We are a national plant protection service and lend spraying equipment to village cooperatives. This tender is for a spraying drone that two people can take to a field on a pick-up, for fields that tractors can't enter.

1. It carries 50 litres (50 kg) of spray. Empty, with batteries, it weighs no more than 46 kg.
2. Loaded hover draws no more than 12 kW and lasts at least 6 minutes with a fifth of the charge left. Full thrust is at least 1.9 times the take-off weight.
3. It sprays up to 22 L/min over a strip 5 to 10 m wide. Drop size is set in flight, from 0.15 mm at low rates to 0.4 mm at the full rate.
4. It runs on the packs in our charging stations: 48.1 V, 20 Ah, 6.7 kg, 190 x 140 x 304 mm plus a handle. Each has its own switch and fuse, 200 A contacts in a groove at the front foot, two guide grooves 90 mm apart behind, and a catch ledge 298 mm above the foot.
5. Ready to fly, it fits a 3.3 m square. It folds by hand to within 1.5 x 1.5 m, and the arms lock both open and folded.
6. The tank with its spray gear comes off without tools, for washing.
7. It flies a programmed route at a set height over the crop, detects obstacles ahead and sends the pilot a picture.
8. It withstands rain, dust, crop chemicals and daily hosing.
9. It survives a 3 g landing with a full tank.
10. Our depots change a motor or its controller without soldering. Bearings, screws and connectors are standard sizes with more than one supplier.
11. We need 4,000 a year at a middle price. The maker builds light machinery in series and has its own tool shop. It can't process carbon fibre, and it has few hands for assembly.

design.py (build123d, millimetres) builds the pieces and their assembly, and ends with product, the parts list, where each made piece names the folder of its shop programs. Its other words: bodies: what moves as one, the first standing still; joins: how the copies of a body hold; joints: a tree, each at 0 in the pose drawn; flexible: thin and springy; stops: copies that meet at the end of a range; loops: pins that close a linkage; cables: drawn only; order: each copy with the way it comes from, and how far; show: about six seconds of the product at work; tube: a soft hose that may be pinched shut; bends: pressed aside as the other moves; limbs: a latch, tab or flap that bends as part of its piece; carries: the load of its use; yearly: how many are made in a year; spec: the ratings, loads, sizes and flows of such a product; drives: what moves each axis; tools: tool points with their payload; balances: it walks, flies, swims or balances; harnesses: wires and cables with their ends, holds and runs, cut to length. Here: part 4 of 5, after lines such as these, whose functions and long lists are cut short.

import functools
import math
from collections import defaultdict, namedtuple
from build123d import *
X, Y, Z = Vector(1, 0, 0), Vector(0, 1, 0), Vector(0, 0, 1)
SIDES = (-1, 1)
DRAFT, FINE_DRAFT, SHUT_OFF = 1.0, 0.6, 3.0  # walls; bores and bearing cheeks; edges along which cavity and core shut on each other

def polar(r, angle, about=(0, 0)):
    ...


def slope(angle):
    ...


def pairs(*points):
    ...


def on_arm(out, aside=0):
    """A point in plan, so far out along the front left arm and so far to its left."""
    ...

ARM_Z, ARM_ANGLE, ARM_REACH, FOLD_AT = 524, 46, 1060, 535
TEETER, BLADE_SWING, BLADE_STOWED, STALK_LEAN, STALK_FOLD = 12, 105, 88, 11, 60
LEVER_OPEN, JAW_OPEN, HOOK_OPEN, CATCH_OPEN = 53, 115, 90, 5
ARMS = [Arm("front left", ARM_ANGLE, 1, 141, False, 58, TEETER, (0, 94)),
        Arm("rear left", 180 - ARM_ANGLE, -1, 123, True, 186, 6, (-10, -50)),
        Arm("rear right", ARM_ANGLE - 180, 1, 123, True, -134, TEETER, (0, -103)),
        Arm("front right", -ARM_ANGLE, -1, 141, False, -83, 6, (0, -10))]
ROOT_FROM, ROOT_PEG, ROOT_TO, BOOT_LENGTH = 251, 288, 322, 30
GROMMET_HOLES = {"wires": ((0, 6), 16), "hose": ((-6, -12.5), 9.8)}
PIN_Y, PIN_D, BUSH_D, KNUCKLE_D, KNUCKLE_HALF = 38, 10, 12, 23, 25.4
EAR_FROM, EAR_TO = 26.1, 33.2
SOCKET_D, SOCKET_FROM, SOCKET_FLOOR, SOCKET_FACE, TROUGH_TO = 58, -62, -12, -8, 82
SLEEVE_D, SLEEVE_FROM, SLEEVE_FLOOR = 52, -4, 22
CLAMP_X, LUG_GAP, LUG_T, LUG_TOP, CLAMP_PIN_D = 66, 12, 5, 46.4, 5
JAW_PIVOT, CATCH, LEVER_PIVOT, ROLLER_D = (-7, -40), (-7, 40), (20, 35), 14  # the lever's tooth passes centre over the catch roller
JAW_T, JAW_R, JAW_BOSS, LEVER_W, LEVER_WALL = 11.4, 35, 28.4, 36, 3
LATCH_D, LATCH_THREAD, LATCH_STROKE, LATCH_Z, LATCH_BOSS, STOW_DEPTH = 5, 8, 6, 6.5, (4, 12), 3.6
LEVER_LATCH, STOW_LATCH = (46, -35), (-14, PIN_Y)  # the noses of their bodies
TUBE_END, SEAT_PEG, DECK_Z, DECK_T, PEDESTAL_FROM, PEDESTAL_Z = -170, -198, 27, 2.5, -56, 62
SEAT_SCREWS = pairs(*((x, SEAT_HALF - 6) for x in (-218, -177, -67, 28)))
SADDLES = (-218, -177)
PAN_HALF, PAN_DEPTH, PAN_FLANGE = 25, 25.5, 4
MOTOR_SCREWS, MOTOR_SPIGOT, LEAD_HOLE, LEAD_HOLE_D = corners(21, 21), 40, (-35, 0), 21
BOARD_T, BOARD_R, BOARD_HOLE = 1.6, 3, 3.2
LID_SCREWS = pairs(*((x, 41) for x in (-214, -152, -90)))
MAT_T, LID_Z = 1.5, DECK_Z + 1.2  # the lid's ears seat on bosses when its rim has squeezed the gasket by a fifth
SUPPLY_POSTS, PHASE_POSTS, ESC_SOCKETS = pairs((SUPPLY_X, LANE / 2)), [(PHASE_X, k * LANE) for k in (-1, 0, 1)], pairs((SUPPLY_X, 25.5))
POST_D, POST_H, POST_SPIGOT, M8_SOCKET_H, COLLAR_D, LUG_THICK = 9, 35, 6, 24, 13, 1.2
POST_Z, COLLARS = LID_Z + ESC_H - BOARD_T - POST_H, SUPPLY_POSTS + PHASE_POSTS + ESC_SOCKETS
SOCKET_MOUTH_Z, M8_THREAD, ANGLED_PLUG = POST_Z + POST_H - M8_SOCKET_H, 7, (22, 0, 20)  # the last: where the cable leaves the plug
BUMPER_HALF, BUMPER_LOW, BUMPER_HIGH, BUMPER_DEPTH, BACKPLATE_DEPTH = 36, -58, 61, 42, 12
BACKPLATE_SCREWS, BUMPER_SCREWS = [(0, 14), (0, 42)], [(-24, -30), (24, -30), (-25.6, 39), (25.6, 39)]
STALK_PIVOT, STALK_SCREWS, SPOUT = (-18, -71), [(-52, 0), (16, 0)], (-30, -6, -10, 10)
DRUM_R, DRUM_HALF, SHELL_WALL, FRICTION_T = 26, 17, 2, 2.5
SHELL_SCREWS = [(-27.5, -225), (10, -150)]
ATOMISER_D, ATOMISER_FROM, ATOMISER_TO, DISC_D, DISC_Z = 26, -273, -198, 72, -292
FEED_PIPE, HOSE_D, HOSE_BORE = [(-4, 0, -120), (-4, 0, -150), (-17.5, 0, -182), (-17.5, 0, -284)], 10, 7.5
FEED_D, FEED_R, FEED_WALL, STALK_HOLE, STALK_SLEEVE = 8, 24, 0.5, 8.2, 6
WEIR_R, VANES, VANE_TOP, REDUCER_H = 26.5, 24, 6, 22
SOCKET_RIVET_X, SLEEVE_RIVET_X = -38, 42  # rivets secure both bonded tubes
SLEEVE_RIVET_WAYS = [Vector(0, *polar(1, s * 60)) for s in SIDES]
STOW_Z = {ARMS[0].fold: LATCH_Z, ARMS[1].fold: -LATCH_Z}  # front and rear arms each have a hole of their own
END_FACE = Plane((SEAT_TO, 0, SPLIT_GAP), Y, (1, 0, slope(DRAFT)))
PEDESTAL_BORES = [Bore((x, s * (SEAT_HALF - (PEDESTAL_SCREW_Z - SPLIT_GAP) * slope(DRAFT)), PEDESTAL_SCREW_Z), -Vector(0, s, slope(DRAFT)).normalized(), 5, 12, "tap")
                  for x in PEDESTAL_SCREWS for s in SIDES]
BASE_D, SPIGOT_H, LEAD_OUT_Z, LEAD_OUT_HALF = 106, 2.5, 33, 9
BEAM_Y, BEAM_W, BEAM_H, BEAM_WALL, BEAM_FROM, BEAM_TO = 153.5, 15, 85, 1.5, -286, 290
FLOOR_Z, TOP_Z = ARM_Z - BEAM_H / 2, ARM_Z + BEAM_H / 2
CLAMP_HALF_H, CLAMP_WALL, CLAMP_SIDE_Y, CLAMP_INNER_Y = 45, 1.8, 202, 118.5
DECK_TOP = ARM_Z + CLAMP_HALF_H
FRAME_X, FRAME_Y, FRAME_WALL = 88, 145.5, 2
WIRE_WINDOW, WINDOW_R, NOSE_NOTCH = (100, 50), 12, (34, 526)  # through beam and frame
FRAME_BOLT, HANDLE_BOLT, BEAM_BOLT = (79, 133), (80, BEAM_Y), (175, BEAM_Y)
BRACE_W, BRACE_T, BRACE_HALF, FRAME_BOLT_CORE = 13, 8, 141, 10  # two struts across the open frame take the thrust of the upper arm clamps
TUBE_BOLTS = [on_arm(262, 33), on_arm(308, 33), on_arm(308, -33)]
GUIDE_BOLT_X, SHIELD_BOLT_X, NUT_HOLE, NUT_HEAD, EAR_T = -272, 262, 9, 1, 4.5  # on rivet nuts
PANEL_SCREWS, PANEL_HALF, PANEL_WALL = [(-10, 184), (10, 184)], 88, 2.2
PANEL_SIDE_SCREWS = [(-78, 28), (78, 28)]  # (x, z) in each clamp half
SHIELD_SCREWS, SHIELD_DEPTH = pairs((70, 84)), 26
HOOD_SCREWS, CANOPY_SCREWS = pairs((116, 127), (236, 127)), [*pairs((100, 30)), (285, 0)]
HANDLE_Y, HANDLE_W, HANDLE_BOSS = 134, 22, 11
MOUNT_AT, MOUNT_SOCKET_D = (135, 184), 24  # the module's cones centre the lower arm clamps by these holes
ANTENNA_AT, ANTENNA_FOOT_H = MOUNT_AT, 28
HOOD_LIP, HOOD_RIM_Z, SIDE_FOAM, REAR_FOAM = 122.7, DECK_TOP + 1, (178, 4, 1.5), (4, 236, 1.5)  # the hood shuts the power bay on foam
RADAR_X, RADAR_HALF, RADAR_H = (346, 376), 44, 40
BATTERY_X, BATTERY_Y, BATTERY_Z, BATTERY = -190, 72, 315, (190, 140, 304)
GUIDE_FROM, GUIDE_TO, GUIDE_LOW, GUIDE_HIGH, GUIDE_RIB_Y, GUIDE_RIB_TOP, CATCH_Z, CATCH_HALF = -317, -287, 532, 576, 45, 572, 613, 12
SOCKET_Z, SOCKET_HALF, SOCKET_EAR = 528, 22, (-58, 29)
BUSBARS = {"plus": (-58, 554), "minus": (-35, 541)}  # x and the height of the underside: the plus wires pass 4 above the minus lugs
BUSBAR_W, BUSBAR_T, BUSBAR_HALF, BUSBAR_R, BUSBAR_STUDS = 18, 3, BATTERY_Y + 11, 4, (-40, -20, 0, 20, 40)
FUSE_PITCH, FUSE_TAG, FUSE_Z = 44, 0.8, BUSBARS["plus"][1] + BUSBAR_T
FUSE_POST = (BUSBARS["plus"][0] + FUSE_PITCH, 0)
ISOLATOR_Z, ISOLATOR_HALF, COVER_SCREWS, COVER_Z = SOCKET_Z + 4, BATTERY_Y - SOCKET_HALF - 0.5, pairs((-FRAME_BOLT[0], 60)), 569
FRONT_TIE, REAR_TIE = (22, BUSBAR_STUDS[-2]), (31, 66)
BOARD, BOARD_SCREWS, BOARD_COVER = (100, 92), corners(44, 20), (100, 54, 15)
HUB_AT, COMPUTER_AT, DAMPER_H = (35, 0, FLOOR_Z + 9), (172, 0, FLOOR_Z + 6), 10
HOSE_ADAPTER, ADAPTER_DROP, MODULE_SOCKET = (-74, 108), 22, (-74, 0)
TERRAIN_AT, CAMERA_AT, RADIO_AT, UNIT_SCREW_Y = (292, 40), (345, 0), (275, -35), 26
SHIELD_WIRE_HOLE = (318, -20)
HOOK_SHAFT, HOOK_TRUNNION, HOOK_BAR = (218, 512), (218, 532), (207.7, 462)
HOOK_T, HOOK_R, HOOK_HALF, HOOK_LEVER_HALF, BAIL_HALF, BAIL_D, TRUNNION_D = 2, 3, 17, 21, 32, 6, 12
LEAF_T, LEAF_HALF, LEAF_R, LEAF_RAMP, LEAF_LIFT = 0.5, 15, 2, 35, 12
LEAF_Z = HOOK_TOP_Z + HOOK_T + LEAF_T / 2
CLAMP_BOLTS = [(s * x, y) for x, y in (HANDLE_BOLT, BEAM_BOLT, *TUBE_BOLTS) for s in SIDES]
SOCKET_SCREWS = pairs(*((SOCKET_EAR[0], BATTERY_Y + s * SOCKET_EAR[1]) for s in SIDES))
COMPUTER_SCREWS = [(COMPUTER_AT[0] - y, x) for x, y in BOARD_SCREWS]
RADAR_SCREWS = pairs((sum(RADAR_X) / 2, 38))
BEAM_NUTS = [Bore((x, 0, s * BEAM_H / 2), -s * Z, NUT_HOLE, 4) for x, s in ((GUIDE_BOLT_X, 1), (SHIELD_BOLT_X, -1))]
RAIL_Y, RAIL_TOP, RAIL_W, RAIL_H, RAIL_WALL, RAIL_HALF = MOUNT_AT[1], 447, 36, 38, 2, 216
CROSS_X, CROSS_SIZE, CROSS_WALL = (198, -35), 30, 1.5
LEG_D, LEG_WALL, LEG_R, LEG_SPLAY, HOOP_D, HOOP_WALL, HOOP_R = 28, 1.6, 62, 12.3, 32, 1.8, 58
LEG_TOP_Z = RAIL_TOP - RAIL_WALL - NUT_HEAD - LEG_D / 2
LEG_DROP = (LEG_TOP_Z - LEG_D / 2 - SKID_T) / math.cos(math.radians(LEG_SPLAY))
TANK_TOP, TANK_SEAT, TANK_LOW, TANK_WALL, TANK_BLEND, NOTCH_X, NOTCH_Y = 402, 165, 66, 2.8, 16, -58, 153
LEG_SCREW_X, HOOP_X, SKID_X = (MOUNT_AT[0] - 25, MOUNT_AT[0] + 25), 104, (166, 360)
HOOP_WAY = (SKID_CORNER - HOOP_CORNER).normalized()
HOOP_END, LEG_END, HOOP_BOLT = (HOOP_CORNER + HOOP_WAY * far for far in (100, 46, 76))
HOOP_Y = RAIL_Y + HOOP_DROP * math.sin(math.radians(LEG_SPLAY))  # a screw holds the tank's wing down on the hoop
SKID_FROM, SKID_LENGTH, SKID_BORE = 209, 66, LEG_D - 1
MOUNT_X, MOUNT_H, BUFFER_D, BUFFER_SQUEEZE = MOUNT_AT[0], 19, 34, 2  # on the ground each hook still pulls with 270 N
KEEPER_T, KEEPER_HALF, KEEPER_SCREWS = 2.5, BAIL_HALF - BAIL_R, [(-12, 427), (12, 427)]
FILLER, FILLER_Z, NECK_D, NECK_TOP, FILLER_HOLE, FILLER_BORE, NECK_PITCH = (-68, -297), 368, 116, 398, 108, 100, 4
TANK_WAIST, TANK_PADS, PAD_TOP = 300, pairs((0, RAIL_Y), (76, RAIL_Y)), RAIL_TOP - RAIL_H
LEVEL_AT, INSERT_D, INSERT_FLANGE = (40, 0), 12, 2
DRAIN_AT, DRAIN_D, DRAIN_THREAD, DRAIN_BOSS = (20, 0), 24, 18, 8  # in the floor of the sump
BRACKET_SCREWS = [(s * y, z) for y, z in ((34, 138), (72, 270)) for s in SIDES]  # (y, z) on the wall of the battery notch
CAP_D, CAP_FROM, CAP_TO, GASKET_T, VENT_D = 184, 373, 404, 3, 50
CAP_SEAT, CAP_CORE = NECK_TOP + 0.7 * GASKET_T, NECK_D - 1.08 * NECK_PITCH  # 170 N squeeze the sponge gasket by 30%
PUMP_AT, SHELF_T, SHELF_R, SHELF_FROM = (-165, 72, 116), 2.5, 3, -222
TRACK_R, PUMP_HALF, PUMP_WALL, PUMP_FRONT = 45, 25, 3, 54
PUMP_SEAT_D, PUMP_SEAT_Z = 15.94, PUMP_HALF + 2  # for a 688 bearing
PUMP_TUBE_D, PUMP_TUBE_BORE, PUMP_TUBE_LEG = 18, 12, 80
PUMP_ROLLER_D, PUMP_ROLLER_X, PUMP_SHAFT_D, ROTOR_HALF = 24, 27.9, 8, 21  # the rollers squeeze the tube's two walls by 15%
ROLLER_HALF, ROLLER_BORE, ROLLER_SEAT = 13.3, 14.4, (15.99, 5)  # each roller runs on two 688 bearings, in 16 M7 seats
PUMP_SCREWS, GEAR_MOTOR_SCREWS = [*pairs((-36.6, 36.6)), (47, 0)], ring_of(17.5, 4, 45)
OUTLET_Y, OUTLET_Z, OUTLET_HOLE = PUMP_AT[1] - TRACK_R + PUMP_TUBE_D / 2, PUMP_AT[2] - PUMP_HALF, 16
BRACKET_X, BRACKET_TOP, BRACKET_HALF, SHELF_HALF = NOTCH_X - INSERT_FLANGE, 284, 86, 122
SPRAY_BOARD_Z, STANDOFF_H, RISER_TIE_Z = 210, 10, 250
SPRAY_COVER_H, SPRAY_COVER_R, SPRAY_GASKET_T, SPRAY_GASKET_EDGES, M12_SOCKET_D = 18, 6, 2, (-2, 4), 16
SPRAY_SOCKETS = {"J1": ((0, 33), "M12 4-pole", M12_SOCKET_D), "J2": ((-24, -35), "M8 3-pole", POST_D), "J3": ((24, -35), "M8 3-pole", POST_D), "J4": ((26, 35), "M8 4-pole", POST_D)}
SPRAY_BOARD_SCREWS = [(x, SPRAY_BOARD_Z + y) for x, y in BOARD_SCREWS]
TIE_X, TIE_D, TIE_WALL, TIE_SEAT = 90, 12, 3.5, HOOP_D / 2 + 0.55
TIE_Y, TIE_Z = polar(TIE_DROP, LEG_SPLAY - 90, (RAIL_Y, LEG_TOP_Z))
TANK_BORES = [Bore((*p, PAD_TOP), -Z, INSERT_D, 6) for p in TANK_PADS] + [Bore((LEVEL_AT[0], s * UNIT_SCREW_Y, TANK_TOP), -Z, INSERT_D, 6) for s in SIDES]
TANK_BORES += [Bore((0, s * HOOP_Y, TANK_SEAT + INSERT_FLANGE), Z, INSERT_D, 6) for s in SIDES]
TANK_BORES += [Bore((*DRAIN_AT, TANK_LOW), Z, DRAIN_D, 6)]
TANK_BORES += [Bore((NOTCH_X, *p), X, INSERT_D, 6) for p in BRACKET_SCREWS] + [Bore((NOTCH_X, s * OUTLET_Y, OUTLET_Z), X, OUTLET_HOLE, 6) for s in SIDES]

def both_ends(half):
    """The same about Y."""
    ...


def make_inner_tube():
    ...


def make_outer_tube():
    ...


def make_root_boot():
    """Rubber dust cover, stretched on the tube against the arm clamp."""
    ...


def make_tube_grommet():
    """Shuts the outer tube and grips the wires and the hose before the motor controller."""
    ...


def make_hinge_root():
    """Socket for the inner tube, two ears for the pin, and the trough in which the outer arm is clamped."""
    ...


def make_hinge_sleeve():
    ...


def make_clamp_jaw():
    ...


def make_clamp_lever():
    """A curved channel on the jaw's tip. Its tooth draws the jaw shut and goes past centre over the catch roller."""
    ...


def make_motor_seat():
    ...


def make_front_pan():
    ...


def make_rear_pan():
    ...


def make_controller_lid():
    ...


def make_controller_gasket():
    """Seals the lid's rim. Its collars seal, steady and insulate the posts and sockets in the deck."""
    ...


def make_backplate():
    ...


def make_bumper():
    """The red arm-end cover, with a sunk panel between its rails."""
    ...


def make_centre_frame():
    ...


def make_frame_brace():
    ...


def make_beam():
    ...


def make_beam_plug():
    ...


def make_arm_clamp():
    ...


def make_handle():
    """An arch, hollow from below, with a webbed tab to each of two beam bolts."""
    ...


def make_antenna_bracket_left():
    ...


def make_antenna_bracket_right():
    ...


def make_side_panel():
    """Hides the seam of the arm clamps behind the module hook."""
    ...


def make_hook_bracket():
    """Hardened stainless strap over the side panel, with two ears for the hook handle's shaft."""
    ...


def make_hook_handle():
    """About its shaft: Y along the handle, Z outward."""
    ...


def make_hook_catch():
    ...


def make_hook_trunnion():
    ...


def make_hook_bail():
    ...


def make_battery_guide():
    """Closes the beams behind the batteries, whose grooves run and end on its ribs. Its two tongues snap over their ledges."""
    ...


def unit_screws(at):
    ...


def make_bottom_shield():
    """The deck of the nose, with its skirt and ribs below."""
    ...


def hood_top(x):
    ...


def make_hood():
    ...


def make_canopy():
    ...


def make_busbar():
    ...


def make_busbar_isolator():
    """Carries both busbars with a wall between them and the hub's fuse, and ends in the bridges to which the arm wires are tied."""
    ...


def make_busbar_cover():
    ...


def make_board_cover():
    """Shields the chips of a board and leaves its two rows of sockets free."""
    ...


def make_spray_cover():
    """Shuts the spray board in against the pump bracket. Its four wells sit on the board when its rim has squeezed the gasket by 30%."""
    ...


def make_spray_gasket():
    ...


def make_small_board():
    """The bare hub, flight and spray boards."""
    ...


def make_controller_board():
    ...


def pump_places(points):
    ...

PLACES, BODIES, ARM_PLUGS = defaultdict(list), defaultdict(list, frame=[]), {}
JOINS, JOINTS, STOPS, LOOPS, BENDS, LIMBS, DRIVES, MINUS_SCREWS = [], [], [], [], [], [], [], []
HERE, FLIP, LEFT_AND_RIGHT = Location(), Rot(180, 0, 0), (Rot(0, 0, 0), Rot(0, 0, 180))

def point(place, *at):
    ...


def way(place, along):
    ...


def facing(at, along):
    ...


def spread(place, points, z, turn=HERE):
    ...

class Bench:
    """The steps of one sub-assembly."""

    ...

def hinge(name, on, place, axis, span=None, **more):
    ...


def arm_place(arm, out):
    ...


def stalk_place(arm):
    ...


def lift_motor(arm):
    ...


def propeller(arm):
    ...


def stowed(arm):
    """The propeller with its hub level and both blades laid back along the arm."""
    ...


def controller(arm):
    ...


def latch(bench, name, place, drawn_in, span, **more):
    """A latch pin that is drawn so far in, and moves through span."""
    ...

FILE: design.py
def folding_arm(arm):
    bench, outer = Bench(), Bench(f"{arm.name} arm")
    jaw_body, lever_body = f"{arm.name} jaw", f"{arm.name} lever"
    fold, end = arm_place(arm, FOLD_AT) * Rot(0 if arm.hand > 0 else 180, 0, 0), arm_place(arm, ARM_REACH)
    clamp = arm_place(arm, FOLD_AT + CLAMP_X) * Rot(0, 0, 0 if arm.hand > 0 else 180)
    root = bench.fit("Hinge root", fold)
    tube = bench.fit("Inner tube", arm_place(arm, ROOT_FROM), -X, join=(root, "glue"))
    for s in SIDES:
        bench.fit("Socket rivet", fold * facing((SOCKET_RIVET_X, s * SOCKET_D / 2, 0), Y * s))
    bench.fit("Root boot", arm_place(arm, ROOT_TO), -X, join=(tube, "press"))
    wheel, axle = Bench(), clamp * Plane((-5.9, *CATCH), Z, X).location
    bush = wheel.fit("Catch bush", axle)
    roller = wheel.fit("Catch roller", axle * Pos(0, 0, 0.4), join=(bush, "press"))
    bench.take(f"{arm.name} catch roller", wheel, Z, 60)
    bench.fit("Clamp rivet", clamp * facing((LUG_GAP / 2 + LUG_T, *CATCH), X), travel=30)

    sleeve = outer.fit("Hinge sleeve", fold)
    for s in SIDES:
        outer.fit("Hinge bush", fold * facing((0, PIN_Y, s * KNUCKLE_HALF), Z * s), join=(sleeve, "press"))
    tube = outer.fit("Outer tube", arm_place(arm, FOLD_AT + SLEEVE_FLOOR), X, join=(sleeve, "glue"))
    for out in SLEEVE_RIVET_WAYS:
        outer.fit("Sleeve rivet", fold * facing(X * SLEEVE_RIVET_X + out * SLEEVE_D / 2, out))
    outer.fit("Tube grommet", end * Pos(TUBE_END, 0, 0), X, join=(tube, "press"))
    seat = outer.fit("Motor seat", end)
    outer.fit("Seat rivet", end * Pos(SADDLES[0], 0, DECK_Z))
    for b in PEDESTAL_BORES:
        outer.fit("Button screw M5x8", end * facing(b.at, -b.along))
    outer.fit("Lead grommet", end * Pos(*LEAD_HOLE, PEDESTAL_Z - 4) * FLIP, join=(seat, "press"))
    outer.take(f"{arm.name} motor", lift_motor(arm), Z, 100)
    outer.fit("Cap screw M6x16", spread(end, MOTOR_SCREWS, PEDESTAL_Z - 4, FLIP))
    outer.fit("Controller gasket", end * Pos(0, 0, DECK_Z), join=(seat, "press"))
    outer.take(f"{arm.name} controller", controller(arm), Z, 120)
    outer.fit("Button screw M3x8", spread(end, LID_SCREWS, LID_Z + 3))
    outer.fit("Button screw M5x8", spread(end, PHASE_POSTS, POST_Z - LUG_THICK, FLIP))  # on the ring terminals
    back = end * END_FACE.location
    outer.fit("Backplate", back)
    outer.fit("Button screw M4x10", spread(back, BACKPLATE_SCREWS, 2.2))
    outer.fit("Bumper", back * Pos(0, 0, BACKPLATE_DEPTH))
    outer.fit("Tapping screw 3.5x13", spread(back, BUMPER_SCREWS, 40))
    bench.take(f"{arm.name} outer arm", outer, way(fold, Y))
    pin = bench.fit("Hinge pin", arm_place(arm, FOLD_AT) * Pos(0, arm.hand * PIN_Y, EAR_TO - 0.2))
    bench.fit("E-clip 8", arm_place(arm, FOLD_AT) * Pos(0, arm.hand * PIN_Y, -EAR_TO - 0.82), -X, 40, join=(pin, "snap"))
    jaw = bench.fit("Clamp jaw", clamp, Y, body=jaw_body)
    bench.fit("Clamp rivet", clamp * facing((LUG_GAP / 2 + LUG_T, *JAW_PIVOT), X), travel=30)
    lever = bench.fit("Clamp lever", clamp, body=lever_body)
    bench.fit("Lever rivet", clamp * facing((LEVER_W / 2 - 0.3, *LEVER_PIVOT), X), travel=42, body=jaw_body)
    unlatched = {f"{arm.name} lever latch": LATCH_STROKE - 1}
    unclamped = unlatched | {lever_body: LEVER_OPEN, jaw_body: JAW_OPEN} | stowed(arm)
    latch(bench, f"{arm.name} lever latch", fold * Plane((*LEVER_LATCH, arm.hand * LATCH_Z), Z * arm.hand, -X).location, 0, [0, LATCH_STROKE])
    latch(bench, f"{arm.name} stow latch", fold * Plane((*STOW_LATCH, STOW_Z[arm.fold]), Z, -X).location, STOW_DEPTH, [-STOW_DEPTH, 0], after=unclamped | {outer.body: arm.fold})
    hinge(jaw_body, "frame", clamp * Pos(0, *JAW_PIVOT), -X, [0, JAW_OPEN], after=unlatched | {lever_body: LEVER_OPEN}, holds_by="hand")  # shut, the lever holds it
    hinge(lever_body, jaw_body, clamp * Pos(0, *LEVER_PIVOT), -X, [0, LEVER_OPEN], holds_by=[lever, roller], after=unlatched)
    hinge(outer.body, "frame", fold * Pos(0, PIN_Y, 0), Z, [0, arm.fold], holds_by=[jaw, sleeve], after=unclamped)
    STOPS.append({"joint": outer.body, "at": 0, "between": [sleeve, root]})
    BENDS.append([roller, lever])
    return bench


def spray_stalk(arm):
    bench, at, disc = Bench(f"{arm.name} stalk"), stalk_place(arm), f"{arm.name} atomiser"
    left = bench.fit("Stalk left", at)
    motor = bench.unit("Atomiser motor", "Atomiser shaft", at, disc, -Y)
    feed, spinner = Bench(bench.body), Bench(disc)
    pipe = feed.fit("Feed pipe", at)
    feed.fit("Hose reducer", at * Pos(FEED_PIPE[0]), join=(pipe, "press"))  # its collet grips the pipe
    bench.take(f"{arm.name} feed", feed, way(at, -Y), 120)
    right = bench.fit("Stalk right", at, -Y)
    bench.fit("Tapping screw 3.5x13", [at * facing((x, -3, z), -Y) for x, z in SHELL_SCREWS])
    for s, shell in ((1, left), (-1, right)):
        bench.fit("Insert M6", at * facing((0, s * DRUM_HALF, 0), Y * s), join=(shell, "press"))  # knurled and set hot
    plate = spinner.fit("Atomiser disc", at * Pos(0, 0, DISC_Z))
    spinner.fit("Atomiser cover", at * Pos(0, 0, DISC_Z + VANE_TOP), join=(plate, "weld"))  # ultrasonic
    bench.take(f"{arm.name} disc", spinner, way(at, -Z), 120)
    bench.fit("Disc nut", at * Pos(0, 0, DISC_Z) * FLIP, body=disc)
    return bench, left, motor


def close_arm_end(bench, arm):
    end, body = arm_place(arm, ARM_REACH), f"{arm.name} arm"
    bench.fit("Button screw M5x8", spread(end, SUPPLY_POSTS, POST_Z - LUG_THICK, FLIP), body=body)  # on the ring terminals
    can, atomiser = spread(end, ESC_SOCKETS, SOCKET_MOUTH_Z, FLIP)
    ARM_PLUGS[arm] = [bench.fit("Angled plug M8", can, travel=30, body=body), bench.fit("Angled plug M8" if arm.sprays else "Socket cap M8", atomiser, travel=30, body=body)]
    bench.fit("Rear pan" if arm.sprays else "Front pan", end, -Z, body=body)
    bench.fit("Cap screw M5x16", spread(end, SEAT_SCREWS, -PAN_FLANGE, FLIP), body=body)
    if arm.sprays:
        bracket = bench.fit("Stalk bracket", end, -Z, body=body)
        bench.fit("Button screw M5x12", spread(end, STALK_SCREWS, -PAN_DEPTH - 3.5, FLIP), body=body)
        stalk, shell, motor = spray_stalk(arm)
        bench.take(stalk.body, stalk, -Z, 100)
        for s in SIDES:
            pivot = end * Plane((STALK_PIVOT[0], s * DRUM_HALF, STALK_PIVOT[1]), -Z, Y * s).location
            washer = bench.fit("Stalk washer", pivot, X, 60, body=body)
            bench.fit("Stalk sleeve", pivot, body=stalk.body)
            bench.fit("Button screw M6x12", pivot * Pos(0, 0, STALK_SLEEVE), body=stalk.body)
        hinge(stalk.body, body, stalk_place(arm), Y, [0, STALK_FOLD], holds_by=[washer, shell])
        hinge(f"{arm.name} atomiser", stalk.body, stalk_place(arm) * Pos(0, 0, ATOMISER_FROM), -Z)  # spinning up tightens the disc's nut
        DRIVES.append({"joint": f"{arm.name} atomiser", "by": motor, "rated": 0.1, "peak": 0.15, "speed": 16000 * 6})  # dry; 3 L/min: 8,800 rpm, drops of 0.13; 11 L/min: 2,900 rpm, 0.4


def covered_board(bench, piece, place):
    bench.fit(piece, place)
    bench.fit("Board cover", place * Pos(0, 0, BOARD_T))
    bench.fit("Button screw M3x8", spread(place, BOARD_SCREWS, BOARD_T + 2))


HUB_PLACE, COMPUTER_PLACE = Pos(*HUB_AT) * Rot(0, 0, 90), Pos(*COMPUTER_AT) * Pos(0, 0, DAMPER_H) * Rot(0, 0, 90)
ADAPTER_PLACES = {s: Pos(HOSE_ADAPTER[0], s * HOSE_ADAPTER[1], FLOOR_Z + FRAME_WALL) * Rot(0, 0, s * 38) for s in SIDES}


def flight_platform():
    bench, low = Bench(), ARM_Z - CLAMP_HALF_H
    frame = bench.fit("Centre frame", HERE)
    bench.fit("Hose adapter", list(ADAPTER_PLACES.values()))
    bench.fit("Module socket", Pos(*MODULE_SOCKET, FLOOR_Z + FRAME_WALL))
    bench.fit("Bulkhead nut", spread(HERE, [*pairs(HOSE_ADAPTER), MODULE_SOCKET], FLOOR_Z, FLIP))
    covered_board(bench, "Hub board", HUB_PLACE)
    bench.fit("Battery socket", spread(HERE, pairs((0, BATTERY_Y)), 0))
    isolator = bench.fit("Busbar isolator", HERE)
    bench.fit("Insert M5", Pos(*FUSE_POST, FUSE_Z), join=(isolator, "press"))  # knurled and set hot
    bench.fit("Cap screw M5x16", spread(HERE, SOCKET_SCREWS[:2], ISOLATOR_Z + 2.5) + spread(HERE, SOCKET_SCREWS[2:], ISOLATOR_Z))
    for pole, (x, z) in BUSBARS.items():
        bar = Bench()
        copper = bar.fit("Busbar", Pos(x, 0, z))
        bar.fit("Clinch nut M5", spread(HERE, [(x, y) for y in BUSBAR_STUDS], z, FLIP), join=(copper, "press"))
        bench.take(f"{pole} busbar", bar, Z, 80)
        bench.fit("Button screw M6x12", spread(HERE, pairs((x, BATTERY_Y)), z + BUSBAR_T))
    for s in SIDES:
        at = Pos(0, s * BEAM_Y, ARM_Z)
        beam = bench.fit("Beam", at, Y * s)
        for hole in BEAM_NUTS:
            bench.fit("Rivet nut", at * facing(hole.at, -hole.along), join=(beam, "crimp"))
        bench.fit("Beam plug", Plane((BEAM_TO, s * BEAM_Y, ARM_Z), Y, X).location, join=(beam, "press"))
    for side in LEFT_AND_RIGHT:
        bench.fit("Arm clamp", side * Pos(0, 0, ARM_Z) * Rot(0, 180, 0))
    for arm in ARMS:
        bench.take(f"{arm.name} arm", folding_arm(arm), Z, 250)
    (plus, _), (minus, z) = BUSBARS.values()  # the minus lugs are screwed down before the plus wires and the fuse cross them
    MINUS_SCREWS.extend(bench.fit("Button screw M5x8", spread(HERE, [(minus, y) for y in BUSBAR_STUDS], z + BUSBAR_T + LUG_THICK)))
    bench.fit("Fuse", Pos(plus, 0, FUSE_Z))
    bench.fit("Button screw M5x8", [Pos(plus, y, FUSE_Z + (LUG_THICK if y else FUSE_TAG)) for y in BUSBAR_STUDS] + [Pos(*FUSE_POST, FUSE_Z + FUSE_TAG + LUG_THICK)])

    nose = Bench()
    shield = nose.fit("Bottom shield", HERE)
    nose.fit("Insert M3", spread(HERE, COMPUTER_SCREWS, COMPUTER_AT[2]), join=(shield, "press"))  # knurled and set hot
    nose.fit("Board damper", spread(HERE, COMPUTER_SCREWS, COMPUTER_AT[2]))
    covered_board(nose, "Flight board", COMPUTER_PLACE)
    nose.fit("Radar", Pos(0, 0, FLOOR_Z))
    nose.fit("Button screw M4x10", spread(HERE, RADAR_SCREWS, FLOOR_Z - 2.4, FLIP))
    for unit, place in (("Radio", Pos(*RADIO_AT, FLOOR_Z)), ("Terrain sensor", Pos(*TERRAIN_AT, FLOOR_Z - 14) * FLIP), ("Camera", Pos(*CAMERA_AT, FLOOR_Z - 14) * FLIP)):
        nose.fit(unit, place)
        nose.fit("Tapping screw 3.5x13", spread(place, unit_screws((0, 0)), 2.5))
    bench.take("nose deck", nose, -Z)
    bench.fit("Button screw M5x12", spread(HERE, SHIELD_SCREWS, FLOOR_Z - 2.4, FLIP))
    bench.fit("Cap screw M6x16", spread(HERE, pairs((SHIELD_BOLT_X, BEAM_Y)), FLOOR_Z - EAR_T, FLIP))
    bench.fit("Battery guide", HERE)
    bench.fit("Cap screw M6x16", spread(HERE, pairs((GUIDE_BOLT_X, BEAM_Y)), TOP_Z + NUT_HEAD + EAR_T))

    bench.fit("Frame brace", [Pos(s * FRAME_BOLT[0], 0, TOP_Z - BRACE_T / 2) * Rot(0, 0, 90) for s in SIDES])
    for side, s, hand in zip(LEFT_AND_RIGHT, (1, -1), ("left", "right")):
        clamp = bench.fit("Arm clamp", side * Pos(0, 0, ARM_Z))
        bench.fit("Antenna grommet", Pos(ANTENNA_AT[0], s * ANTENNA_AT[1], DECK_TOP), join=(clamp, "press"))
        bench.fit("Bung", Pos(-MOUNT_AT[0], s * MOUNT_AT[1], DECK_TOP), join=(clamp, "press"))
        on_foot, on_handle = [(s * x, y) for x, y in (BEAM_BOLT, TUBE_BOLTS[0])], both_ends([HANDLE_BOLT])
        mast, arch = Bench(), Bench()
        foot = mast.fit(f"Antenna bracket {hand}", Pos(0, 0, DECK_TOP))
        mast.fit("Short limiter", spread(side, on_foot, DECK_TOP), join=(foot, "press"))
        mast.fit("Antenna", Pos(ANTENNA_AT[0], s * ANTENNA_AT[1], DECK_TOP + ANTENNA_FOOT_H))
        mast.fit("Antenna nut", Pos(ANTENNA_AT[0], s * ANTENNA_AT[1], DECK_TOP + ANTENNA_FOOT_H - 2.5) * FLIP)
        bench.take(f"{hand} antenna", mast, Z)
        bench.fit("Cap screw M6x100", spread(side, [p for p in CLAMP_BOLTS if p not in on_foot + on_handle], DECK_TOP))
        bench.fit("Cap screw M8x100", spread(side, both_ends([FRAME_BOLT]), DECK_TOP))
        bench.fit("Lock nut M8", spread(side, both_ends([FRAME_BOLT]), low, FLIP))
        handle = arch.fit("Handle", side * Pos(0, HANDLE_Y, DECK_TOP))
        arch.fit("Long limiter", spread(side, on_handle, DECK_TOP), join=(handle, "press"))
        bench.take(f"{hand} handle", arch, Z, 120)
        bench.fit("Cap screw M6x110", spread(side, on_foot, DECK_TOP + 3) + spread(side, on_handle, DECK_TOP + HANDLE_BOSS))
        bench.fit("Lock nut M6", spread(side, CLAMP_BOLTS, low, FLIP))
        bench.fit("Side panel", side, Y)
        heads = [(x, ARM_Z + e * z) for x, z in PANEL_SIDE_SCREWS for e in SIDES]
        bench.fit("Button screw M4x10", [side * facing((x, CLAMP_SIDE_Y + 1 + PANEL_WALL - (z - 2 - low) * slope(DRAFT), z), Y) for x, z in heads])
        bench.fit("Hook bracket", side, Y)
        catch = bench.fit("Hook catch", side)
        bench.fit("Tapping screw 4.2x13", spread(side, PANEL_SCREWS, LEAF_Z + LEAF_T / 2))
        root = PANEL_SCREWS[0][1] + 6
        LIMBS.append({"name": f"{hand} hook catch", "of": catch, "box": [[-LEAF_HALF - 1, root, LEAF_Z - 16], [LEAF_HALF + 1, root + 60, LEAF_Z + 1]],
                      "at": point(side, 0, root, LEAF_Z), "axis": way(side, X), "range": [0, LEAF_LIFT]})
        bench.fit("Side foam", Pos(SIDE_FOAM[0] / 2 - FRAME_X, s * (HOOD_LIP - SIDE_FOAM[1] / 2), DECK_TOP), join=(clamp, "glue"))
    bench.fit("Foam strip", Pos(FRAME_WALL / 2 - FRAME_X, 0, TOP_Z), join=(frame, "glue"))
    for arm in ARMS:
        close_arm_end(bench, arm)
    bench.fit("Busbar cover", HERE)
    bench.fit("Button screw M4x10", spread(HERE, COVER_SCREWS, COVER_Z + 2))
    hood = Bench()
    hood.fit("Hood", HERE)
    hood.fit("Canopy", HERE)
    hood.fit("Tapping screw 3.5x9.5", [Pos(x, y, hood_top(x) - 12) * FLIP for x, y in CANOPY_SCREWS], travel=200)
    bench.take("hood", hood, Z, 250)
    bench.fit("Tapping screw 3.5x13", spread(HERE, HOOD_SCREWS, FLOOR_Z + 2.5), travel=220)
    return bench


def landing_gear(side):
    bench, plane = Bench(), side * Pos(0, RAIL_Y, LEG_TOP_Z) * Rot(LEG_SPLAY, 0, 0)
    bench.fit("Hoop", plane)
    for s, piece, end in zip((1, -1), ("Leg left-hand", "Leg right-hand"), LEFT_AND_RIGHT):
        leg = Bench()
        tube = leg.fit(piece, plane * end)
        leg.fit("Skid sleeve", plane * end * facing((SKID_FROM, 0, -LEG_DROP), X), join=(tube, "press"), along=tube)
        leg.fit("Rivet nut", spread(side, [(s * x, RAIL_Y) for x in LEG_SCREW_X], LEG_TOP_Z + LEG_D / 2), join=(tube, "crimp"))
        bench.take(tube.lower(), leg, way(plane * end, HOOP_WAY), path=[way(plane * end, HOOP_WAY * 60), way(plane, Y * 80)])
    bolts = [(s * HOOP_BOLT.X, HOOP_BOLT.Z) for s in SIDES]
    bench.fit("Button screw M5x40", [plane * facing((x, HOOP_D / 2, z), Y) for x, z in bolts])
    bench.fit("Lock nut M5", [plane * facing((x, -HOOP_D / 2, z), -Y) for x, z in bolts])
    return bench


def pump_place(s):
    return Pos(PUMP_AT[0], s * PUMP_AT[1], OUTLET_Z)


def elbow_place(s):
    return pump_place(s) * Pos(PUMP_TUBE_LEG + 9, s * (TRACK_R - PUMP_TUBE_D / 2), 0)


SPRAY_PLACE = Plane((BRACKET_X - STANDOFF_H, 0, SPRAY_BOARD_Z), -Y, -X).location


def pump_set():
    bench = Bench()
    bracket = bench.fit("Pump bracket", HERE)
    bench.fit("Clinch nut M4", spread(HERE, pump_places(PUMP_SCREWS), PUMP_AT[2] + SHELF_T), join=(bracket, "press"))
    bench.fit("Standoff", [facing((BRACKET_X, *p), -X) for p in SPRAY_BOARD_SCREWS], -Z, join=(bracket, "press"))
    board, case, face = Bench(), Bench(), SPRAY_PLACE * Pos(0, 0, BOARD_T)
    soldered, pressed = (board.fit("Spray board", SPRAY_PLACE), "solder"), (case.fit("Spray cover", face), "press")
    for at, kind, _ in SPRAY_SOCKETS.values():
        board.fit(f"Socket {kind}", face * Pos(*at, 0), join=soldered)
        case.fit(f"Grommet {kind.split()[0]}", face * Pos(*at, SPRAY_COVER_H), join=pressed)
    bench.fit("Spray gasket", SPRAY_PLACE * Pos(0, 0, SHELF_T - STANDOFF_H), join=(bracket, "glue"))  # self-adhesive
    bench.take("spray board", board, -X, 100)
    bench.take("spray cover", case, -X, 100)
    bench.fit("Sealing screw M3x8", spread(face, BOARD_SCREWS, 2))
    for s, hand in ((-1, "right"), (1, "left")):
        at, rotor = pump_place(s), Bench(f"{hand} pump")
        motor = bench.unit("Pump motor", "Pump shaft", at * Pos(0, 0, PUMP_HALF + SHELF_T), rotor.body, travel=250)
        bench.fit("Button screw M4x10", spread(at, GEAR_MOTOR_SCREWS, PUMP_HALF, FLIP))
        housing = bench.fit("Pump housing", at, -Z)
        upper, axles = rotor.fit("Pump rotor", at, join=(motor[1], "press")), [(e * PUMP_ROLLER_X, 0) for e in SIDES]
        pins = rotor.fit("Roller pin", spread(at, axles, 1 - ROTOR_HALF), -Z, join=(upper, "press"))
        for k, place in enumerate(spread(at, axles, 0)):
            roller = Bench(f"{hand} roller {k + 1}")
            shell = roller.fit("Pump roller", place)
            for end in (HERE, FLIP):
                outer, inner = roller.unit("Pump bearing outer", "Pump bearing inner", place * end * Pos(0, 0, ROLLER_HALF - ROLLER_SEAT[1]), rotor.body)
                JOINS.extend([[outer, shell, "press"], [inner, pins[k], "press"]])
            rotor.take(roller.body, roller, -Z, 80)
        lower = rotor.fit("Pump rotor", at * FLIP, join=(motor[1], "press"))
        JOINS.extend([pin, lower, "press"] for pin in pins)
        bench.take(f"{hand} pump rotor", rotor, -Z, 80)
        tube = bench.fit("Pump tube", at, -Z, join=(housing, "clamp"))
        lid = Bench()
        cover = lid.fit("Pump cover", at * FLIP)
        outer, inner = lid.unit("Pump bearing outer", "Pump bearing inner", at * Pos(0, 0, -PUMP_SEAT_Z), rotor.body)
        JOINS.extend([[outer, cover, "press"], [inner, motor[1], "press"], [tube, f"Tank outlet-{(s + 3) // 2}", "press"]])
        bench.take(f"{hand} pump cover", lid, -Z, 80)
        bench.fit("Cap screw M4x55", spread(at, PUMP_SCREWS, -PUMP_HALF, FLIP))
        bench.fit("Hose clip", [at * facing((PUMP_TUBE_LEG - 12, y, 0), X) for _, y in pairs((0, TRACK_R - PUMP_TUBE_D / 2))], join=(tube, "clamp"))
        bench.fit("Hose elbow", elbow_place(s), X, join=(tube, "press"))
        hinge(rotor.body, "frame", at, Z * -s)
        for k, place in enumerate(spread(at, axles, 0)):
            hinge(f"{hand} roller {k + 1}", rotor.body, place, Z)  # left free: it rolls on the tube
        DRIVES.append({"joint": rotor.body, "by": motor, "rated": 1.6, "peak": 3, "speed": 520 * 6})  # 11 L/min
    return bench


def spray_module():
    bench, rails = Bench(), Bench()
    tank = bench.fit("Tank", HERE)
    for along in (-Z, X, Z):  # spin-welded
        bench.fit("Tank insert", [facing(b.at, -along) for b in TANK_BORES if b.along == along and b.d == INSERT_D], travel=220, join=(tank, "weld"))
    bench.fit("Tank outlet", [facing(b.at, -X) for b in TANK_BORES if b.d == OUTLET_HOLE], travel=220, join=(tank, "weld"))
    bench.fit("Filler neck", Pos(*FILLER, FILLER_Z), join=(tank, "weld"))
    drain = Pos(*DRAIN_AT, TANK_LOW) * FLIP
    bench.fit("Drain boss", drain, join=(tank, "weld"))
    bench.fit("Drain washer", drain * Pos(0, 0, DRAIN_BOSS))
    bench.fit("Drain plug", drain * Pos(0, 0, DRAIN_BOSS + 1.7))
    bench.take("pump set", pump_set(), -X, 250)
    bench.fit("Button screw M6x12", [facing((BRACKET_X - SHELF_T, *p), -X) for p in BRACKET_SCREWS], travel=200)
    sensor = Pos(*LEVEL_AT, TANK_TOP + INSERT_FLANGE)
    bench.fit("Level sensor", sensor)
    bench.fit("Button screw M6x12", spread(sensor, unit_screws((0, 0)), 2.5))
    for side, s, hand in zip(LEFT_AND_RIGHT, (1, -1), ("left", "right")):
        bench.take(f"{hand} landing gear", landing_gear(side), way(side, Y), 300)
        if s > 0:
            bench.fit("Cross tie", Pos(-TIE_X, 0, TIE_Z) * Rot(0, 0, 90), -X, 650)
        bench.fit("Button screw M6x45", facing((-TIE_X, s * (TIE_Y + TIE_SEAT), TIE_Z), Y * s))
    bench.fit("Button screw M6x12", spread(HERE, pairs((0, HOOP_Y)), TANK_SEAT - HOOP_WALL - 1, FLIP), travel=60)
    sides = rails.fit("Side rail", [side * Pos(0, RAIL_Y, RAIL_TOP) for side in LEFT_AND_RIGHT])
    middle = RAIL_TOP - 3 - CROSS_SIZE / 2
    crosses = rails.fit("Cross rail", [Pos(x, 0, middle) for x in CROSS_X])
    JOINS.extend([a, b, "weld"] for a in crosses for b in sides)  # TIG
    rails.fit("Grab handle", Pos(CROSS_X[0] + CROSS_SIZE / 2, 0, middle), X, join=(crosses[0], "weld"))
    for side in LEFT_AND_RIGHT:
        rails.fit("Keeper", side, Y)
        rails.fit("Button screw M5x12", [side * facing((x, RAIL_Y + RAIL_W / 2 + KEEPER_T, z), Y) for x, z in KEEPER_SCREWS])
        rails.fit("Lock nut M5", [side * facing((x, RAIL_Y + RAIL_W / 2 - RAIL_WALL, z), -Y) for x, z in KEEPER_SCREWS], path=[way(side, -Y * 10), [0, 0, -50]])
    bench.fit("Rail spacer", spread(HERE, TANK_PADS, PAD_TOP + INSERT_FLANGE))
    bench.take("module frame", rails, Z)
    bench.fit("Cap screw M6x45", spread(HERE, TANK_PADS, RAIL_TOP))
    for side in LEFT_AND_RIGHT:
        mounts = bench.fit("Module mount", spread(side, [(s * MOUNT_X, RAIL_Y) for s in SIDES], RAIL_TOP))
        bench.fit("Cap screw M6x20", spread(side, [(s * x, RAIL_Y) for s in SIDES for x in LEG_SCREW_X], RAIL_TOP + 4))
        for s, mount in zip(SIDES, mounts):
            buffer = bench.fit("Buffer", side * Pos(s * MOUNT_X, RAIL_Y, RAIL_TOP + MOUNT_H), join=(mount, "press"))
            JOINS.append([f"Arm clamp-{LEFT_AND_RIGHT.index(side) + 1}", buffer, "rests"])  # the hooks draw it down, and carry the module in flight
    return bench


def fit_hook(bench, side, hand):
    hook, bail_body, k = Bench(f"{hand} hook"), f"{hand} bail", LEFT_AND_RIGHT.index(side) + 1
    lean = math.degrees(math.atan2(HOOK_TRUNNION[0] - HOOK_BAR[0], HOOK_TRUNNION[1] - HOOK_BAR[1]))
    at, legs = side * Pos(0, *HOOK_TRUNNION) * Rot(-lean, 0, 0), [(s * BAIL_HALF, 0) for s in SIDES]
    handle = hook.fit("Hook handle", side * Plane((0, *HOOK_SHAFT), -X, Y).location)
    hook.fit("Hook trunnion", at, X, body=bail_body)
    for s in SIDES:
        hook.fit("Hook spacer", at * facing((s * (HOOK_LEVER_HALF + 0.1), 0, 0), X * s), body=bail_body)
    loop = Bench(bail_body)
    bail = loop.fit("Hook bail", at)
    loop.fit("Nut M6", spread(at, legs, -TRUNNION_D / 2 - 5.2))
    hook.take(bail_body, loop, way(at, -Z), 60)
    hook.fit("Lock nut M6", spread(at, legs, TRUNNION_D / 2), body=bail_body)
    bench.take(hook.body, hook, path=[way(side, (0, 4.5, -5.5)), way(side, Y * 150)])
    bench.fit("Hook rivet", side * facing((HOOK_LEVER_HALF, *HOOK_SHAFT), X), travel=45)
    hinge(hook.body, "frame", side * Pos(0, *HOOK_SHAFT), -X, [0, HOOK_OPEN], holds_by=[bail, f"Keeper-{k}"], after={f"{hand} hook catch": LEAF_LIFT})
    hinge(bail_body, hook.body, at, X)
    LOOPS.append({"between": ["frame", bail_body], "at": point(side, 0, *HOOK_BAR), "axis": way(side, X), "type": "slot", "along": [0, 0, 1]})
    STOPS.append({"joint": hook.body, "at": 0, "between": [handle, f"Hook bracket-{k}"]})


def whole_machine():
    bench = spray_module()
    filler, cap = Pos(*FILLER, 0), Bench("cap")
    bench.fit("Strainer", filler * Pos(0, 0, NECK_TOP), travel=150, join=("Filler neck-1", "rests"))
    lid = cap.fit("Filler cap", filler)
    cap.fit("Cap gasket", filler * Pos(0, 0, CAP_SEAT - GASKET_T), -Z, join=(lid, "press"))  # it is bent past the thread and kept in its relief
    cap.fit("Vent valve", filler * Pos(0, 0, CAP_SEAT + 3.6), join=(lid, "press"))
    cap.fit("Vent knob", filler * Pos(0, 0, CAP_SEAT + 4.6), join=(lid, "weld"))  # ultrasonic
    bench.take("cap", cap, Z, 100)
    JOINTS.append({"name": "cap", "type": "screw", "on": "frame", "moves": "cap", "at": [*FILLER, NECK_TOP], "axis": [0, 0, 1], "pitch": NECK_PITCH, "range": [0, 1800], "comes_out": True})
    bench.take("flight platform", flight_platform(), Z, 400)
    for side, hand in zip(LEFT_AND_RIGHT, ("left", "right")):
        fit_hook(bench, side, hand)
    for arm in ARMS:
        bench.steps += propeller(arm).steps
    for s, hand in ((-1, "right"), (1, "left")):
        name, at = f"{hand} battery", Pos(BATTERY_X, s * BATTERY_Y, BATTERY_Z)
        bench.fit("Battery", at, travel=400, body=name)
        box = [[GUIDE_TO - 3, s * BATTERY_Y - CATCH_HALF - 1, GUIDE_HIGH + 0.5], [GUIDE_TO + 5, s * BATTERY_Y + CATCH_HALF + 1, CATCH_Z + 15]]
        LIMBS.append({"name": f"{hand} catch", "of": "Battery guide-1", "box": box, "at": [GUIDE_TO - 0.8, s * BATTERY_Y, GUIDE_HIGH + 0.5], "axis": [0, -1, 0], "range": [0, CATCH_OPEN]})
        JOINTS.append({"name": name, "type": "slide", "on": "frame", "moves": name, "at": [BATTERY_X, s * BATTERY_Y, SOCKET_Z], "axis": [0, 0, 1], "range": [0, 320], "comes_out": True, "holds_by": "hand",
                       "after": {f"{hand} catch": CATCH_OPEN}})  # it sits on its socket and the guide's ribs, under the catch
    return bench.steps


ORDER = whole_machine()


# ======================================================================== Wiring and hoses
# 48 V, 250 A in hover: both batteries (each with its switch and fuse; both off, all drives are dead) > sockets > busbars.
#   busbars > arm harness (16 mm2: 60 A in hover, 190 A for seconds) > lugs on the controller's posts > motor leads (16 mm2) > stator
#   controller board (3 A fuse) > atomiser
#   busbars > 10 A fuse > hub feed > hub board (7 A fuse) > module socket > module cable > spray board (4 A fuses) > both pumps
# 12 V, 1.3 A: hub board > nose cable > flight board > radar, terrain sensor, camera, radio. Spray board > level sensor.
# CAN, for the lift motors alone: flight board > hub board > four controller boards.
# LIN, one wire to each pump and atomiser, sets and reports its speed. Of the M8 connectors only 3-pole ones, rated at 60 V, carry 48 V.
# AUX, a second CAN: flight board > radar, terrain sensor, and hub board > both batteries and the spray board. Each antenna has a coax to the flight board.
HARNESSES = []
CUT_LENGTHS = {"front arm": [73, 48, 85, 1007, 29, 29, 150], "rear arm": [100, 73, 105, 961, 29, 29, 150], "front motor": [56, 79, 76, 79], "rear motor": [56, 79, 76, 79],
               "rear atomiser": [380], "rear hose": [892, 312], "hub feed": [36, 41, 24], "battery": [135], "module socket": [100], "nose": [110], "radar": [150],
               "terrain sensor": [150, 47], "camera": [270], "radio": [80], "antenna": [405], "module": [115, 90], "level": [115, 115, 39], "pump": [65], "riser": [145, 102, 117]}


def plug(board, ref, **more):
    return {"board": board, "ref": ref, **more}


def end_on(copy, by, at, out, place=HERE, **more):
    return {"on": copy, "by": by, "at": point(place, *at), "out": way(place, out), **more}


def harness(name, after, ends, runs, holds=(), covers=(), **conductors):
    """Each run names its ends and holds, with the points between them; left and right have the same free lengths."""
    lengths, laid = iter(CUT_LENGTHS[name.replace("left ", "").replace("right ", "")]), []
    for run in runs:
        laid.append([word for item in run[:-1] for word in ((item, next(lengths)) if isinstance(item, str) else (list(item),))] + run[-1:])
    for k, cover in dict(covers).items():
        laid[k] = {"via": laid[k], "cover": cover}
    HARNESSES.append({"name": name, "after": after, "ends": ends, "holds": dict(holds), "runs": laid, **conductors})


def pin_to_pin(cores):
    """cores: net, colour and amps, from pin 1 onward."""
    return [[net, str(k), str(k), colour, amps] for k, (net, colour, amps) in enumerate(cores, 1)]


def cable(name, after, a, via, b, kind, cores=(), holds=(), **more):
    listed = {"cores": pin_to_pin(cores)} if cores else {}
    harness(name, after, {"a": a, "b": b}, [["a", *via, "b"]], holds, cables=[{"kind": kind, "from": "a", "to": "b", **listed, **more}])


def supply(net, amps, *signals):
    return [(net, "red", amps), ("GND", "black", amps), *((s, colour, 0.05) for s, colour in zip(signals, ("white", "blue", "yellow", "green", "grey")))]


def stud(pole, y, out=X):
    (x, z), later = BUSBARS[pole], {"after": MINUS_SCREWS[-1]} if pole == "plus" else {}
    return end_on(f"Busbar-{list(BUSBARS).index(pole) + 1}", "ring M5", (x, y, z + BUSBAR_T), out, row=[0, 0, 1], **later)

def wire_arm(arm, k):
    end, after = arm_place(arm, ARM_REACH), f"@{ARMS[-1].name} arm"
    e, s = (math.copysign(1, v) for v in polar(1, arm.angle))

    def through_arm(up):
        """Through the beam's window, along the arm clamp and down both tubes."""
        plan = [(28, BEAM_Y), (62, 180), (125, 178), *(on_arm(out) for out in (ROOT_FROM + 10, FOLD_AT, ARM_REACH + TUBE_END - 60))]
        return [(e * x, s * y, ARM_Z + up) for x, y in plan]

    def grommet(hole):
        return {"grommet": {"by": f"Tube grommet-{k}", "at": point(end, TUBE_END - 2, *GROMMET_HOLES[hole][0]), "along": way(end, X)}}

    def post(n, toward):
        x, y = (SUPPLY_POSTS + PHASE_POSTS)[n]
        return end_on(f"Terminal post-{5 * k + n - 4}", "ring M5", (x, y, POST_Z), Vector(toward - x, -y).normalized(), end, row=[0, 0, -1])

    def socket(poles):
        piece, mouth, drawn = f"Socket M8 {poles}-pole", end * Pos(*ESC_SOCKETS[4 - poles], SOCKET_MOUTH_Z) * FLIP, ARM_PLUGS[arm][4 - poles]
        return end_on(f"{piece}-{len(PLACES[piece]) - len(ARMS) + k}", f"M8 {poles}", ANGLED_PLUG, X, mouth, drawn=drawn, after=drawn, fitted_in_place=True)

    studs = {pole: stud(pole, s * BUSBAR_STUDS[-1 if arm.sprays else -2]) for pole in BUSBARS}
    bay = [(22, s * 100, 545)] if arm.sprays else [(64, s * 55, 546), (50, s * 115, 530)]
    (x, y), along = (REAR_TIE, [0, s, 0]) if arm.sprays else (FRONT_TIE, [1, 0, 0])
    tie = {"tie": "Busbar isolator-1", "at": [x, s * y, ISOLATOR_Z + 20], "along": along, "after": "@minus busbar"}
    hub = plug("Hub board-1", ARM_SOCKETS[k - 1], keyed="by its length", after="Hub board-1")
    rise = [(68, s * 30, 526), (42, s * 34, 548)] if arm.sprays else [(-6, s * 32, 522), (-8, s * 29, 542)]
    harness(f"{arm.name} arm", after, studs | {"hub": hub, "in": post(0, TUBE_END - 20), "out": post(1, TUBE_END - 20), "can": socket(4)},
            [["plus", "tie"], ["minus", "tie"], ["hub", *rise, "tie"], ["tie", *bay, *through_arm(3), "grommet"], ["grommet", "in"], ["grommet", "out"],
             ["grommet", *(point(end, *p) for p in ((-135, 2, -3), (-100, 12, -8), (-82, -4, -3), (-95, -24, 4))), "can"]],
            {"tie": tie} | grommet("wires"), {3: "braid"},
            wires=[["+48V", "plus.1", "in.1", "16 mm2 red silicone", 80], ["GND", "minus.1", "out.1", "16 mm2 black silicone", 80]],
            cables=[{"kind": "3x0.08 screened cable", "d": 3, "from": "hub", "to": "can", "cores": pin_to_pin(CAN_CORES)}])
    foot = PEDESTAL_Z + LEAD_OUT_Z
    leads = end_on(f"Stator-{k}", "lead", (*LEAD_HOLE, foot), -Z, end, pins={str(n + 1): point(end, *polar(4.6, -60 - 120 * n, LEAD_HOLE), foot) for n in range(3)})
    harness(f"{arm.name} motor", f"@{arm.name} controller", {"motor": leads} | {phase: post(n, -10) for n, phase in enumerate("UVW", 2)},
            [["motor", "fan"], *(["fan", phase] for phase in "UVW")], {"fan": {"at": point(end, *LEAD_HOLE, 40), "along": [0, 0, -1]}},
            wires=[[phase, f"motor.{n}", f"{phase}.1", f"16 mm2 {colour} silicone", 100] for n, (phase, colour) in enumerate(zip("UVW", ("red", "yellow", "blue")), 1)])
    if arm.sprays:
        stalk, n, last = stalk_place(arm), k - 1, f"@{arm.name} stalk"
        cable(f"{arm.name} atomiser", last, socket(3),
              [*(point(end, *p) for p in ((-85, 22, -3), (-40, 17, -2), (-11, 0, -20), (-11, 0, -55))), *(point(stalk, *p) for p in ((9, 4, -80), (8.5, 4, -115), (2, 9, -150)))],
              end_on(f"Atomiser motor-{n}", "lead", (4, 4, ATOMISER_TO), Z, stalk), "3x0.25 cable", supply("ATOM_48V", 2.1, "ATOM_LIN"))
        cable(f"{arm.name} hose", last, end_on(f"Hose adapter-{3 - n}", "fitting", (20, 0, 13), X, ADAPTER_PLACES[s], after=after),
              [*through_arm(-12), "grommet", *(point(end, *p) for p in ((-110, -12, -12), (-55, -15, -6), (-23, 0, -22), (-22, 0, -55)))],
              end_on(f"Hose reducer-{n}", "fitting", (0, 0, REDUCER_H), Z, stalk * Pos(FEED_PIPE[0]), after=f"@{arm.name} feed"), HOSE, holds=grommet("hose"), d=HOSE_D)


def wire_fuselage():
    hub, computer = "Hub board-1", "Flight board-1"
    fused = end_on("Fuse-1", "ring M5", (*FUSE_POST, FUSE_Z + FUSE_TAG), X, row=[0, 0, 1], after="Fuse-1")
    harness("hub feed", "@minus busbar", {"plus": fused, "minus": stud("minus", 0, polar(1, 27)), "hub": plug(hub, "J1")}, [["plus", "y"], ["minus", (-12, 10.5, 546), "y"], ["y", "hub"]],
            {"y": {"at": [8, 7, 532], "along": [0, 0, -1]}}, wires=[["+48V", "plus.1", "hub.2", "AWG16 red silicone", 6], ["GND", "minus.1", "hub.1", "AWG16 black silicone", 6]])
    for s, hand, n, ref in ((-1, "right", 1, "J9"), (1, "left", 2, "J8")):
        lead = end_on(f"Battery socket-{n}", "lead", (BUSBARS["minus"][0] + 11, s * (BATTERY_Y + 8), SOCKET_Z + 4), X)
        cable(f"{hand} battery", "Battery socket-2", plug(hub, ref, keyed="by its length"), [(56, s * 42, 519), (15, s * 76, 523)], lead, "3x0.08 screened cable",
              [(net.replace("CAN", "AUX"), *rest) for net, *rest in CAN_CORES], d=3)
    harness("module socket", hub, {"a": end_on("Module socket-1", "lead", (*MODULE_SOCKET, FLOOR_Z + FRAME_WALL + 8), Z, row=[0, 1, 0], pitch=2.2), "b": plug(hub, "J2")},
            [["a", (-60, -2, 515), (-18, -13, 523), "b"]], wires=[[net, f"a.{n}", f"b.{n}", f"AWG20 {colour} silicone", amps] for n, (net, colour, amps) in enumerate(MODULE_CORES, 1)])
    cable("nose", "@nose deck", plug(hub, "J3"), [(FRAME_X - 6, 0, NOSE_NOTCH[1] + 4), (120, 0, NOSE_NOTCH[1] + 8)], plug(computer, "J1"), "7x0.14 screened cable",
          supply("+12V", 1.3, "CAN_H", "CAN_L", "BUS_SENSE", "AUX_H", "AUX_L"))
    x, y = SHIELD_WIRE_HOLE
    seal = {"seal": {"by": "glue", "on": "Bottom shield-1", "at": [x, y + 7, FLOOR_Z - 1], "along": [0, 0, -1]}}
    for unit, ref, at, out, via, cores in (
            ("Radar", "J2", (RADAR_X[0], 0, FLOOR_Z + 30), -X, [(240, -4, 528)], supply("+12V", 0.4, "AUX_H", "AUX_L")),
            ("Terrain sensor", "J3", (TERRAIN_AT[0] + 16, TERRAIN_AT[1] - 20, FLOOR_Z - 24), -Y, [(240, 28, 524), (x - 20, y + 14, 510), "seal"], supply("+12V", 0.2, "AUX_H", "AUX_L")),
            ("Camera", "J4", (CAMERA_AT[0] - 17, -10, FLOOR_Z - 40), -X, [(240, 12, 522), (x - 16, y, 506), (x - 2, y - 3, FLOOR_Z)], supply("+12V", 0.2, "VIDEO")),
            ("Radio", "J5", (RADIO_AT[0] - 20, RADIO_AT[1], FLOOR_Z + 16), Z, [(232, -32, 529)], supply("+12V", 0.35, "RADIO_TX", "RADIO_RX", "VIDEO"))):
        cable(unit.lower(), "Camera-1", plug(computer, ref, keyed="by its length"), via, end_on(f"{unit}-1", "lead", at, out), f"{len(cores)}x0.08 screened cable", cores,
              seal if "seal" in via else (), d=3.2)
    for s, hand, n, ref in ((1, "left", 1, "J6"), (-1, "right", 2, "J7")):
        via = [(x, s * y, z) for x, y, z in ((112, 184, 549), (50, 184, 546), (38, BEAM_Y, 543), (72, 110, 550), (80, 45, 550), (FRAME_X + 4, 24, 545), (118, 60, 517))]
        cable(f"{hand} antenna", f"@{hand} antenna", end_on(f"Antenna-{n}", "lead", (ANTENNA_AT[0], s * ANTENNA_AT[1], DECK_TOP + ANTENNA_FOOT_H - 9), -Z), via,
              plug(computer, ref, exit=[0, s, 0], keyed="by its length"), "coax RG178", d=1.8)


def wire_module():
    def clip(*at, along=Z):
        return {"by": "tape", "on": "Tank-1", "at": list(at), "along": list(along)}

    def socket(ref, by, n=1, **more):
        at, kind, _ = SPRAY_SOCKETS[ref]
        return end_on(f"Socket {kind}-{n}", by, (*at, BOARD_T + M8_SOCKET_H), Z, SPRAY_PLACE, **more)

    after = "Level sensor-1"
    cable("module", after, socket("J1", "M12 power 4", exit=[0, 0, 1]), [(-85, 0, 302), "clip"],
          end_on("Module socket-1", "M12 power 4", (*MODULE_SOCKET, FLOOR_Z + FRAME_WALL - 12), -Z, after="@flight platform"), "4x0.75 cable", MODULE_CORES,
          {"clip": clip(NOTCH_X - 3.5, 0, 340)})
    cable("level", after, socket("J4", "M8 4", exit=[0, 0, 1]), [(-80, -26, 298), "wall", (-59, -24, 400), "top"], end_on(after, "lead", (LEVEL_AT[0] - 20, -8, 411), -X),
          "3x0.14 cable", supply("+12V", 0.1, "LEVEL"), {"wall": clip(NOTCH_X - 2, -26, 340), "top": clip(-15, -16, TANK_TOP + 2, along=X)})
    for s, hand, n, ref in ((-1, "right", 1, "J3"), (1, "left", 2, "J2")):
        cable(f"{hand} pump", f"Pump motor-{n}", socket(ref, "M8 3", 3 - n, keyed="by its length"), [], end_on(f"Pump motor-{n}", "lead", (PUMP_AT[0], s * (PUMP_AT[1] - 21), 195), -s * Y),
              "3x0.34 cable", supply(f"{hand.upper()}_48V", 2.3, f"{hand.upper()}_LIN"))
        tie = {"tie": "Pump bracket-1", "at": [BRACKET_X - SHELF_T - HOSE_D / 2, s * (BRACKET_HALF - 3), RISER_TIE_Z], "along": [0, 0, 1], "after": f"Hose elbow-{n}"}
        cable(f"{hand} riser", after, end_on(f"Hose elbow-{n}", "fitting", (0, 0, 24), Z, elbow_place(s)), ["tie", "clip"],
              end_on(f"Hose adapter-{n}", "fitting", (0, 0, -ADAPTER_DROP), -Z, ADAPTER_PLACES[s], after="@flight platform"), HOSE,
              holds={"tie": tie, "clip": clip(NOTCH_X - HOSE_D / 2, s * 92, 350)}, d=HOSE_D)


HOSE, MODULE_CORES = f"PU hose {HOSE_D}x{HOSE_BORE} black", supply("MODULE_48V", 4.7, "AUX_H", "AUX_L")
ARM_SOCKETS, CAN_CORES = ("J5", "J4", "J7", "J6"), [("CAN_H", "white", 0.05), ("CAN_L", "blue", 0.05), ("GND", "black", 0.05)]
for number, each in enumerate(ARMS, 1):
    wire_arm(each, number)
wire_fuselage()
wire_module()


def thread(male, d, pitch, at, z0, z1):
    return {"male": male, "d": d, "pitch": pitch, "from": [*at, z0], "to": [*at, z1]}


M8_FEMALE, M8_MALE = thread(False, 8, 1, (0, 0), M8_SOCKET_H, M8_SOCKET_H - M8_THREAD - 0.5), thread(True, 8, 1, (0, 0), 0, -M8_THREAD)


def copies(piece, shape):
    return [place * shape for place in PLACES[piece]]


if __name__ == "__main__":
    assembly = Compound(children=[
        *copies("Centre frame", make_centre_frame()),  # Centre frame
        *copies("Frame brace", make_frame_brace()),  # Frame brace
        *copies("Beam", make_beam()),  # Beam
        *copies("Beam plug", make_beam_plug()),  # Beam plug
        *copies("Arm clamp", make_arm_clamp()),  # Arm clamp
        *copies("Handle", make_handle()),  # Handle
        *copies("Antenna bracket left", make_antenna_bracket_left()),  # Antenna bracket left
        *copies("Antenna bracket right", make_antenna_bracket_right()),  # Antenna bracket right
        *copies("Side panel", make_side_panel()),  # Side panel
        *copies("Hook bracket", make_hook_bracket()),  # Hook bracket
        *copies("Hook handle", make_hook_handle()),  # Hook handle
        *copies("Hook catch", make_hook_catch()),  # Hook catch
        *copies("Hook trunnion", make_hook_trunnion()),  # Hook trunnion
        *copies("Hook bail", make_hook_bail()),  # Hook bail
        *copies("Battery guide", make_battery_guide()),  # Battery guide
        *copies("Bottom shield", make_bottom_shield()),  # Bottom shield
        *copies("Hood", make_hood()),  # Hood
        *copies("Canopy", make_canopy()),  # Canopy
        *copies("Busbar", make_busbar()),  # Busbar
        *copies("Busbar isolator", make_busbar_isolator()),  # Busbar isolator
        *copies("Busbar cover", make_busbar_cover()),  # Busbar cover
        *copies("Board cover", make_board_cover()),  # Board cover
        *copies("Spray cover", make_spray_cover()),  # Spray cover
        *copies("Spray gasket", make_spray_gasket()),  # Spray gasket
        *copies("Hub board", make_small_board()),  # Hub board
        *copies("Flight board", make_small_board()),  # Flight board
        *copies("Spray board", make_small_board()),  # Spray board
        *copies("Controller board", make_controller_board()),  # Controller board
        *copies("Inner tube", make_inner_tube()),  # Inner tube
        *copies("Outer tube", make_outer_tube()),  # Outer tube
        *copies("Root boot", make_root_boot()),  # Root boot
        *copies("Tube grommet", make_tube_grommet()),  # Tube grommet
        *copies("Hinge root", make_hinge_root()),  # Hinge root
        *copies("Hinge sleeve", make_hinge_sleeve()),  # Hinge sleeve
        *copies("Clamp jaw", make_clamp_jaw()),  # Clamp jaw
        *copies("Clamp lever", make_clamp_lever()),  # Clamp lever
        *copies("Motor seat", make_motor_seat()),  # Motor seat
        *copies("Front pan", make_front_pan()),  # Front pan
        *copies("Rear pan", make_rear_pan()),  # Rear pan
        *copies("Controller lid", make_controller_lid()),  # Controller lid
        *copies("Controller gasket", make_controller_gasket()),  # Controller gasket
        *copies("Backplate", make_backplate()),  # Backplate
        *copies("Bumper", make_bumper()),  # Bumper
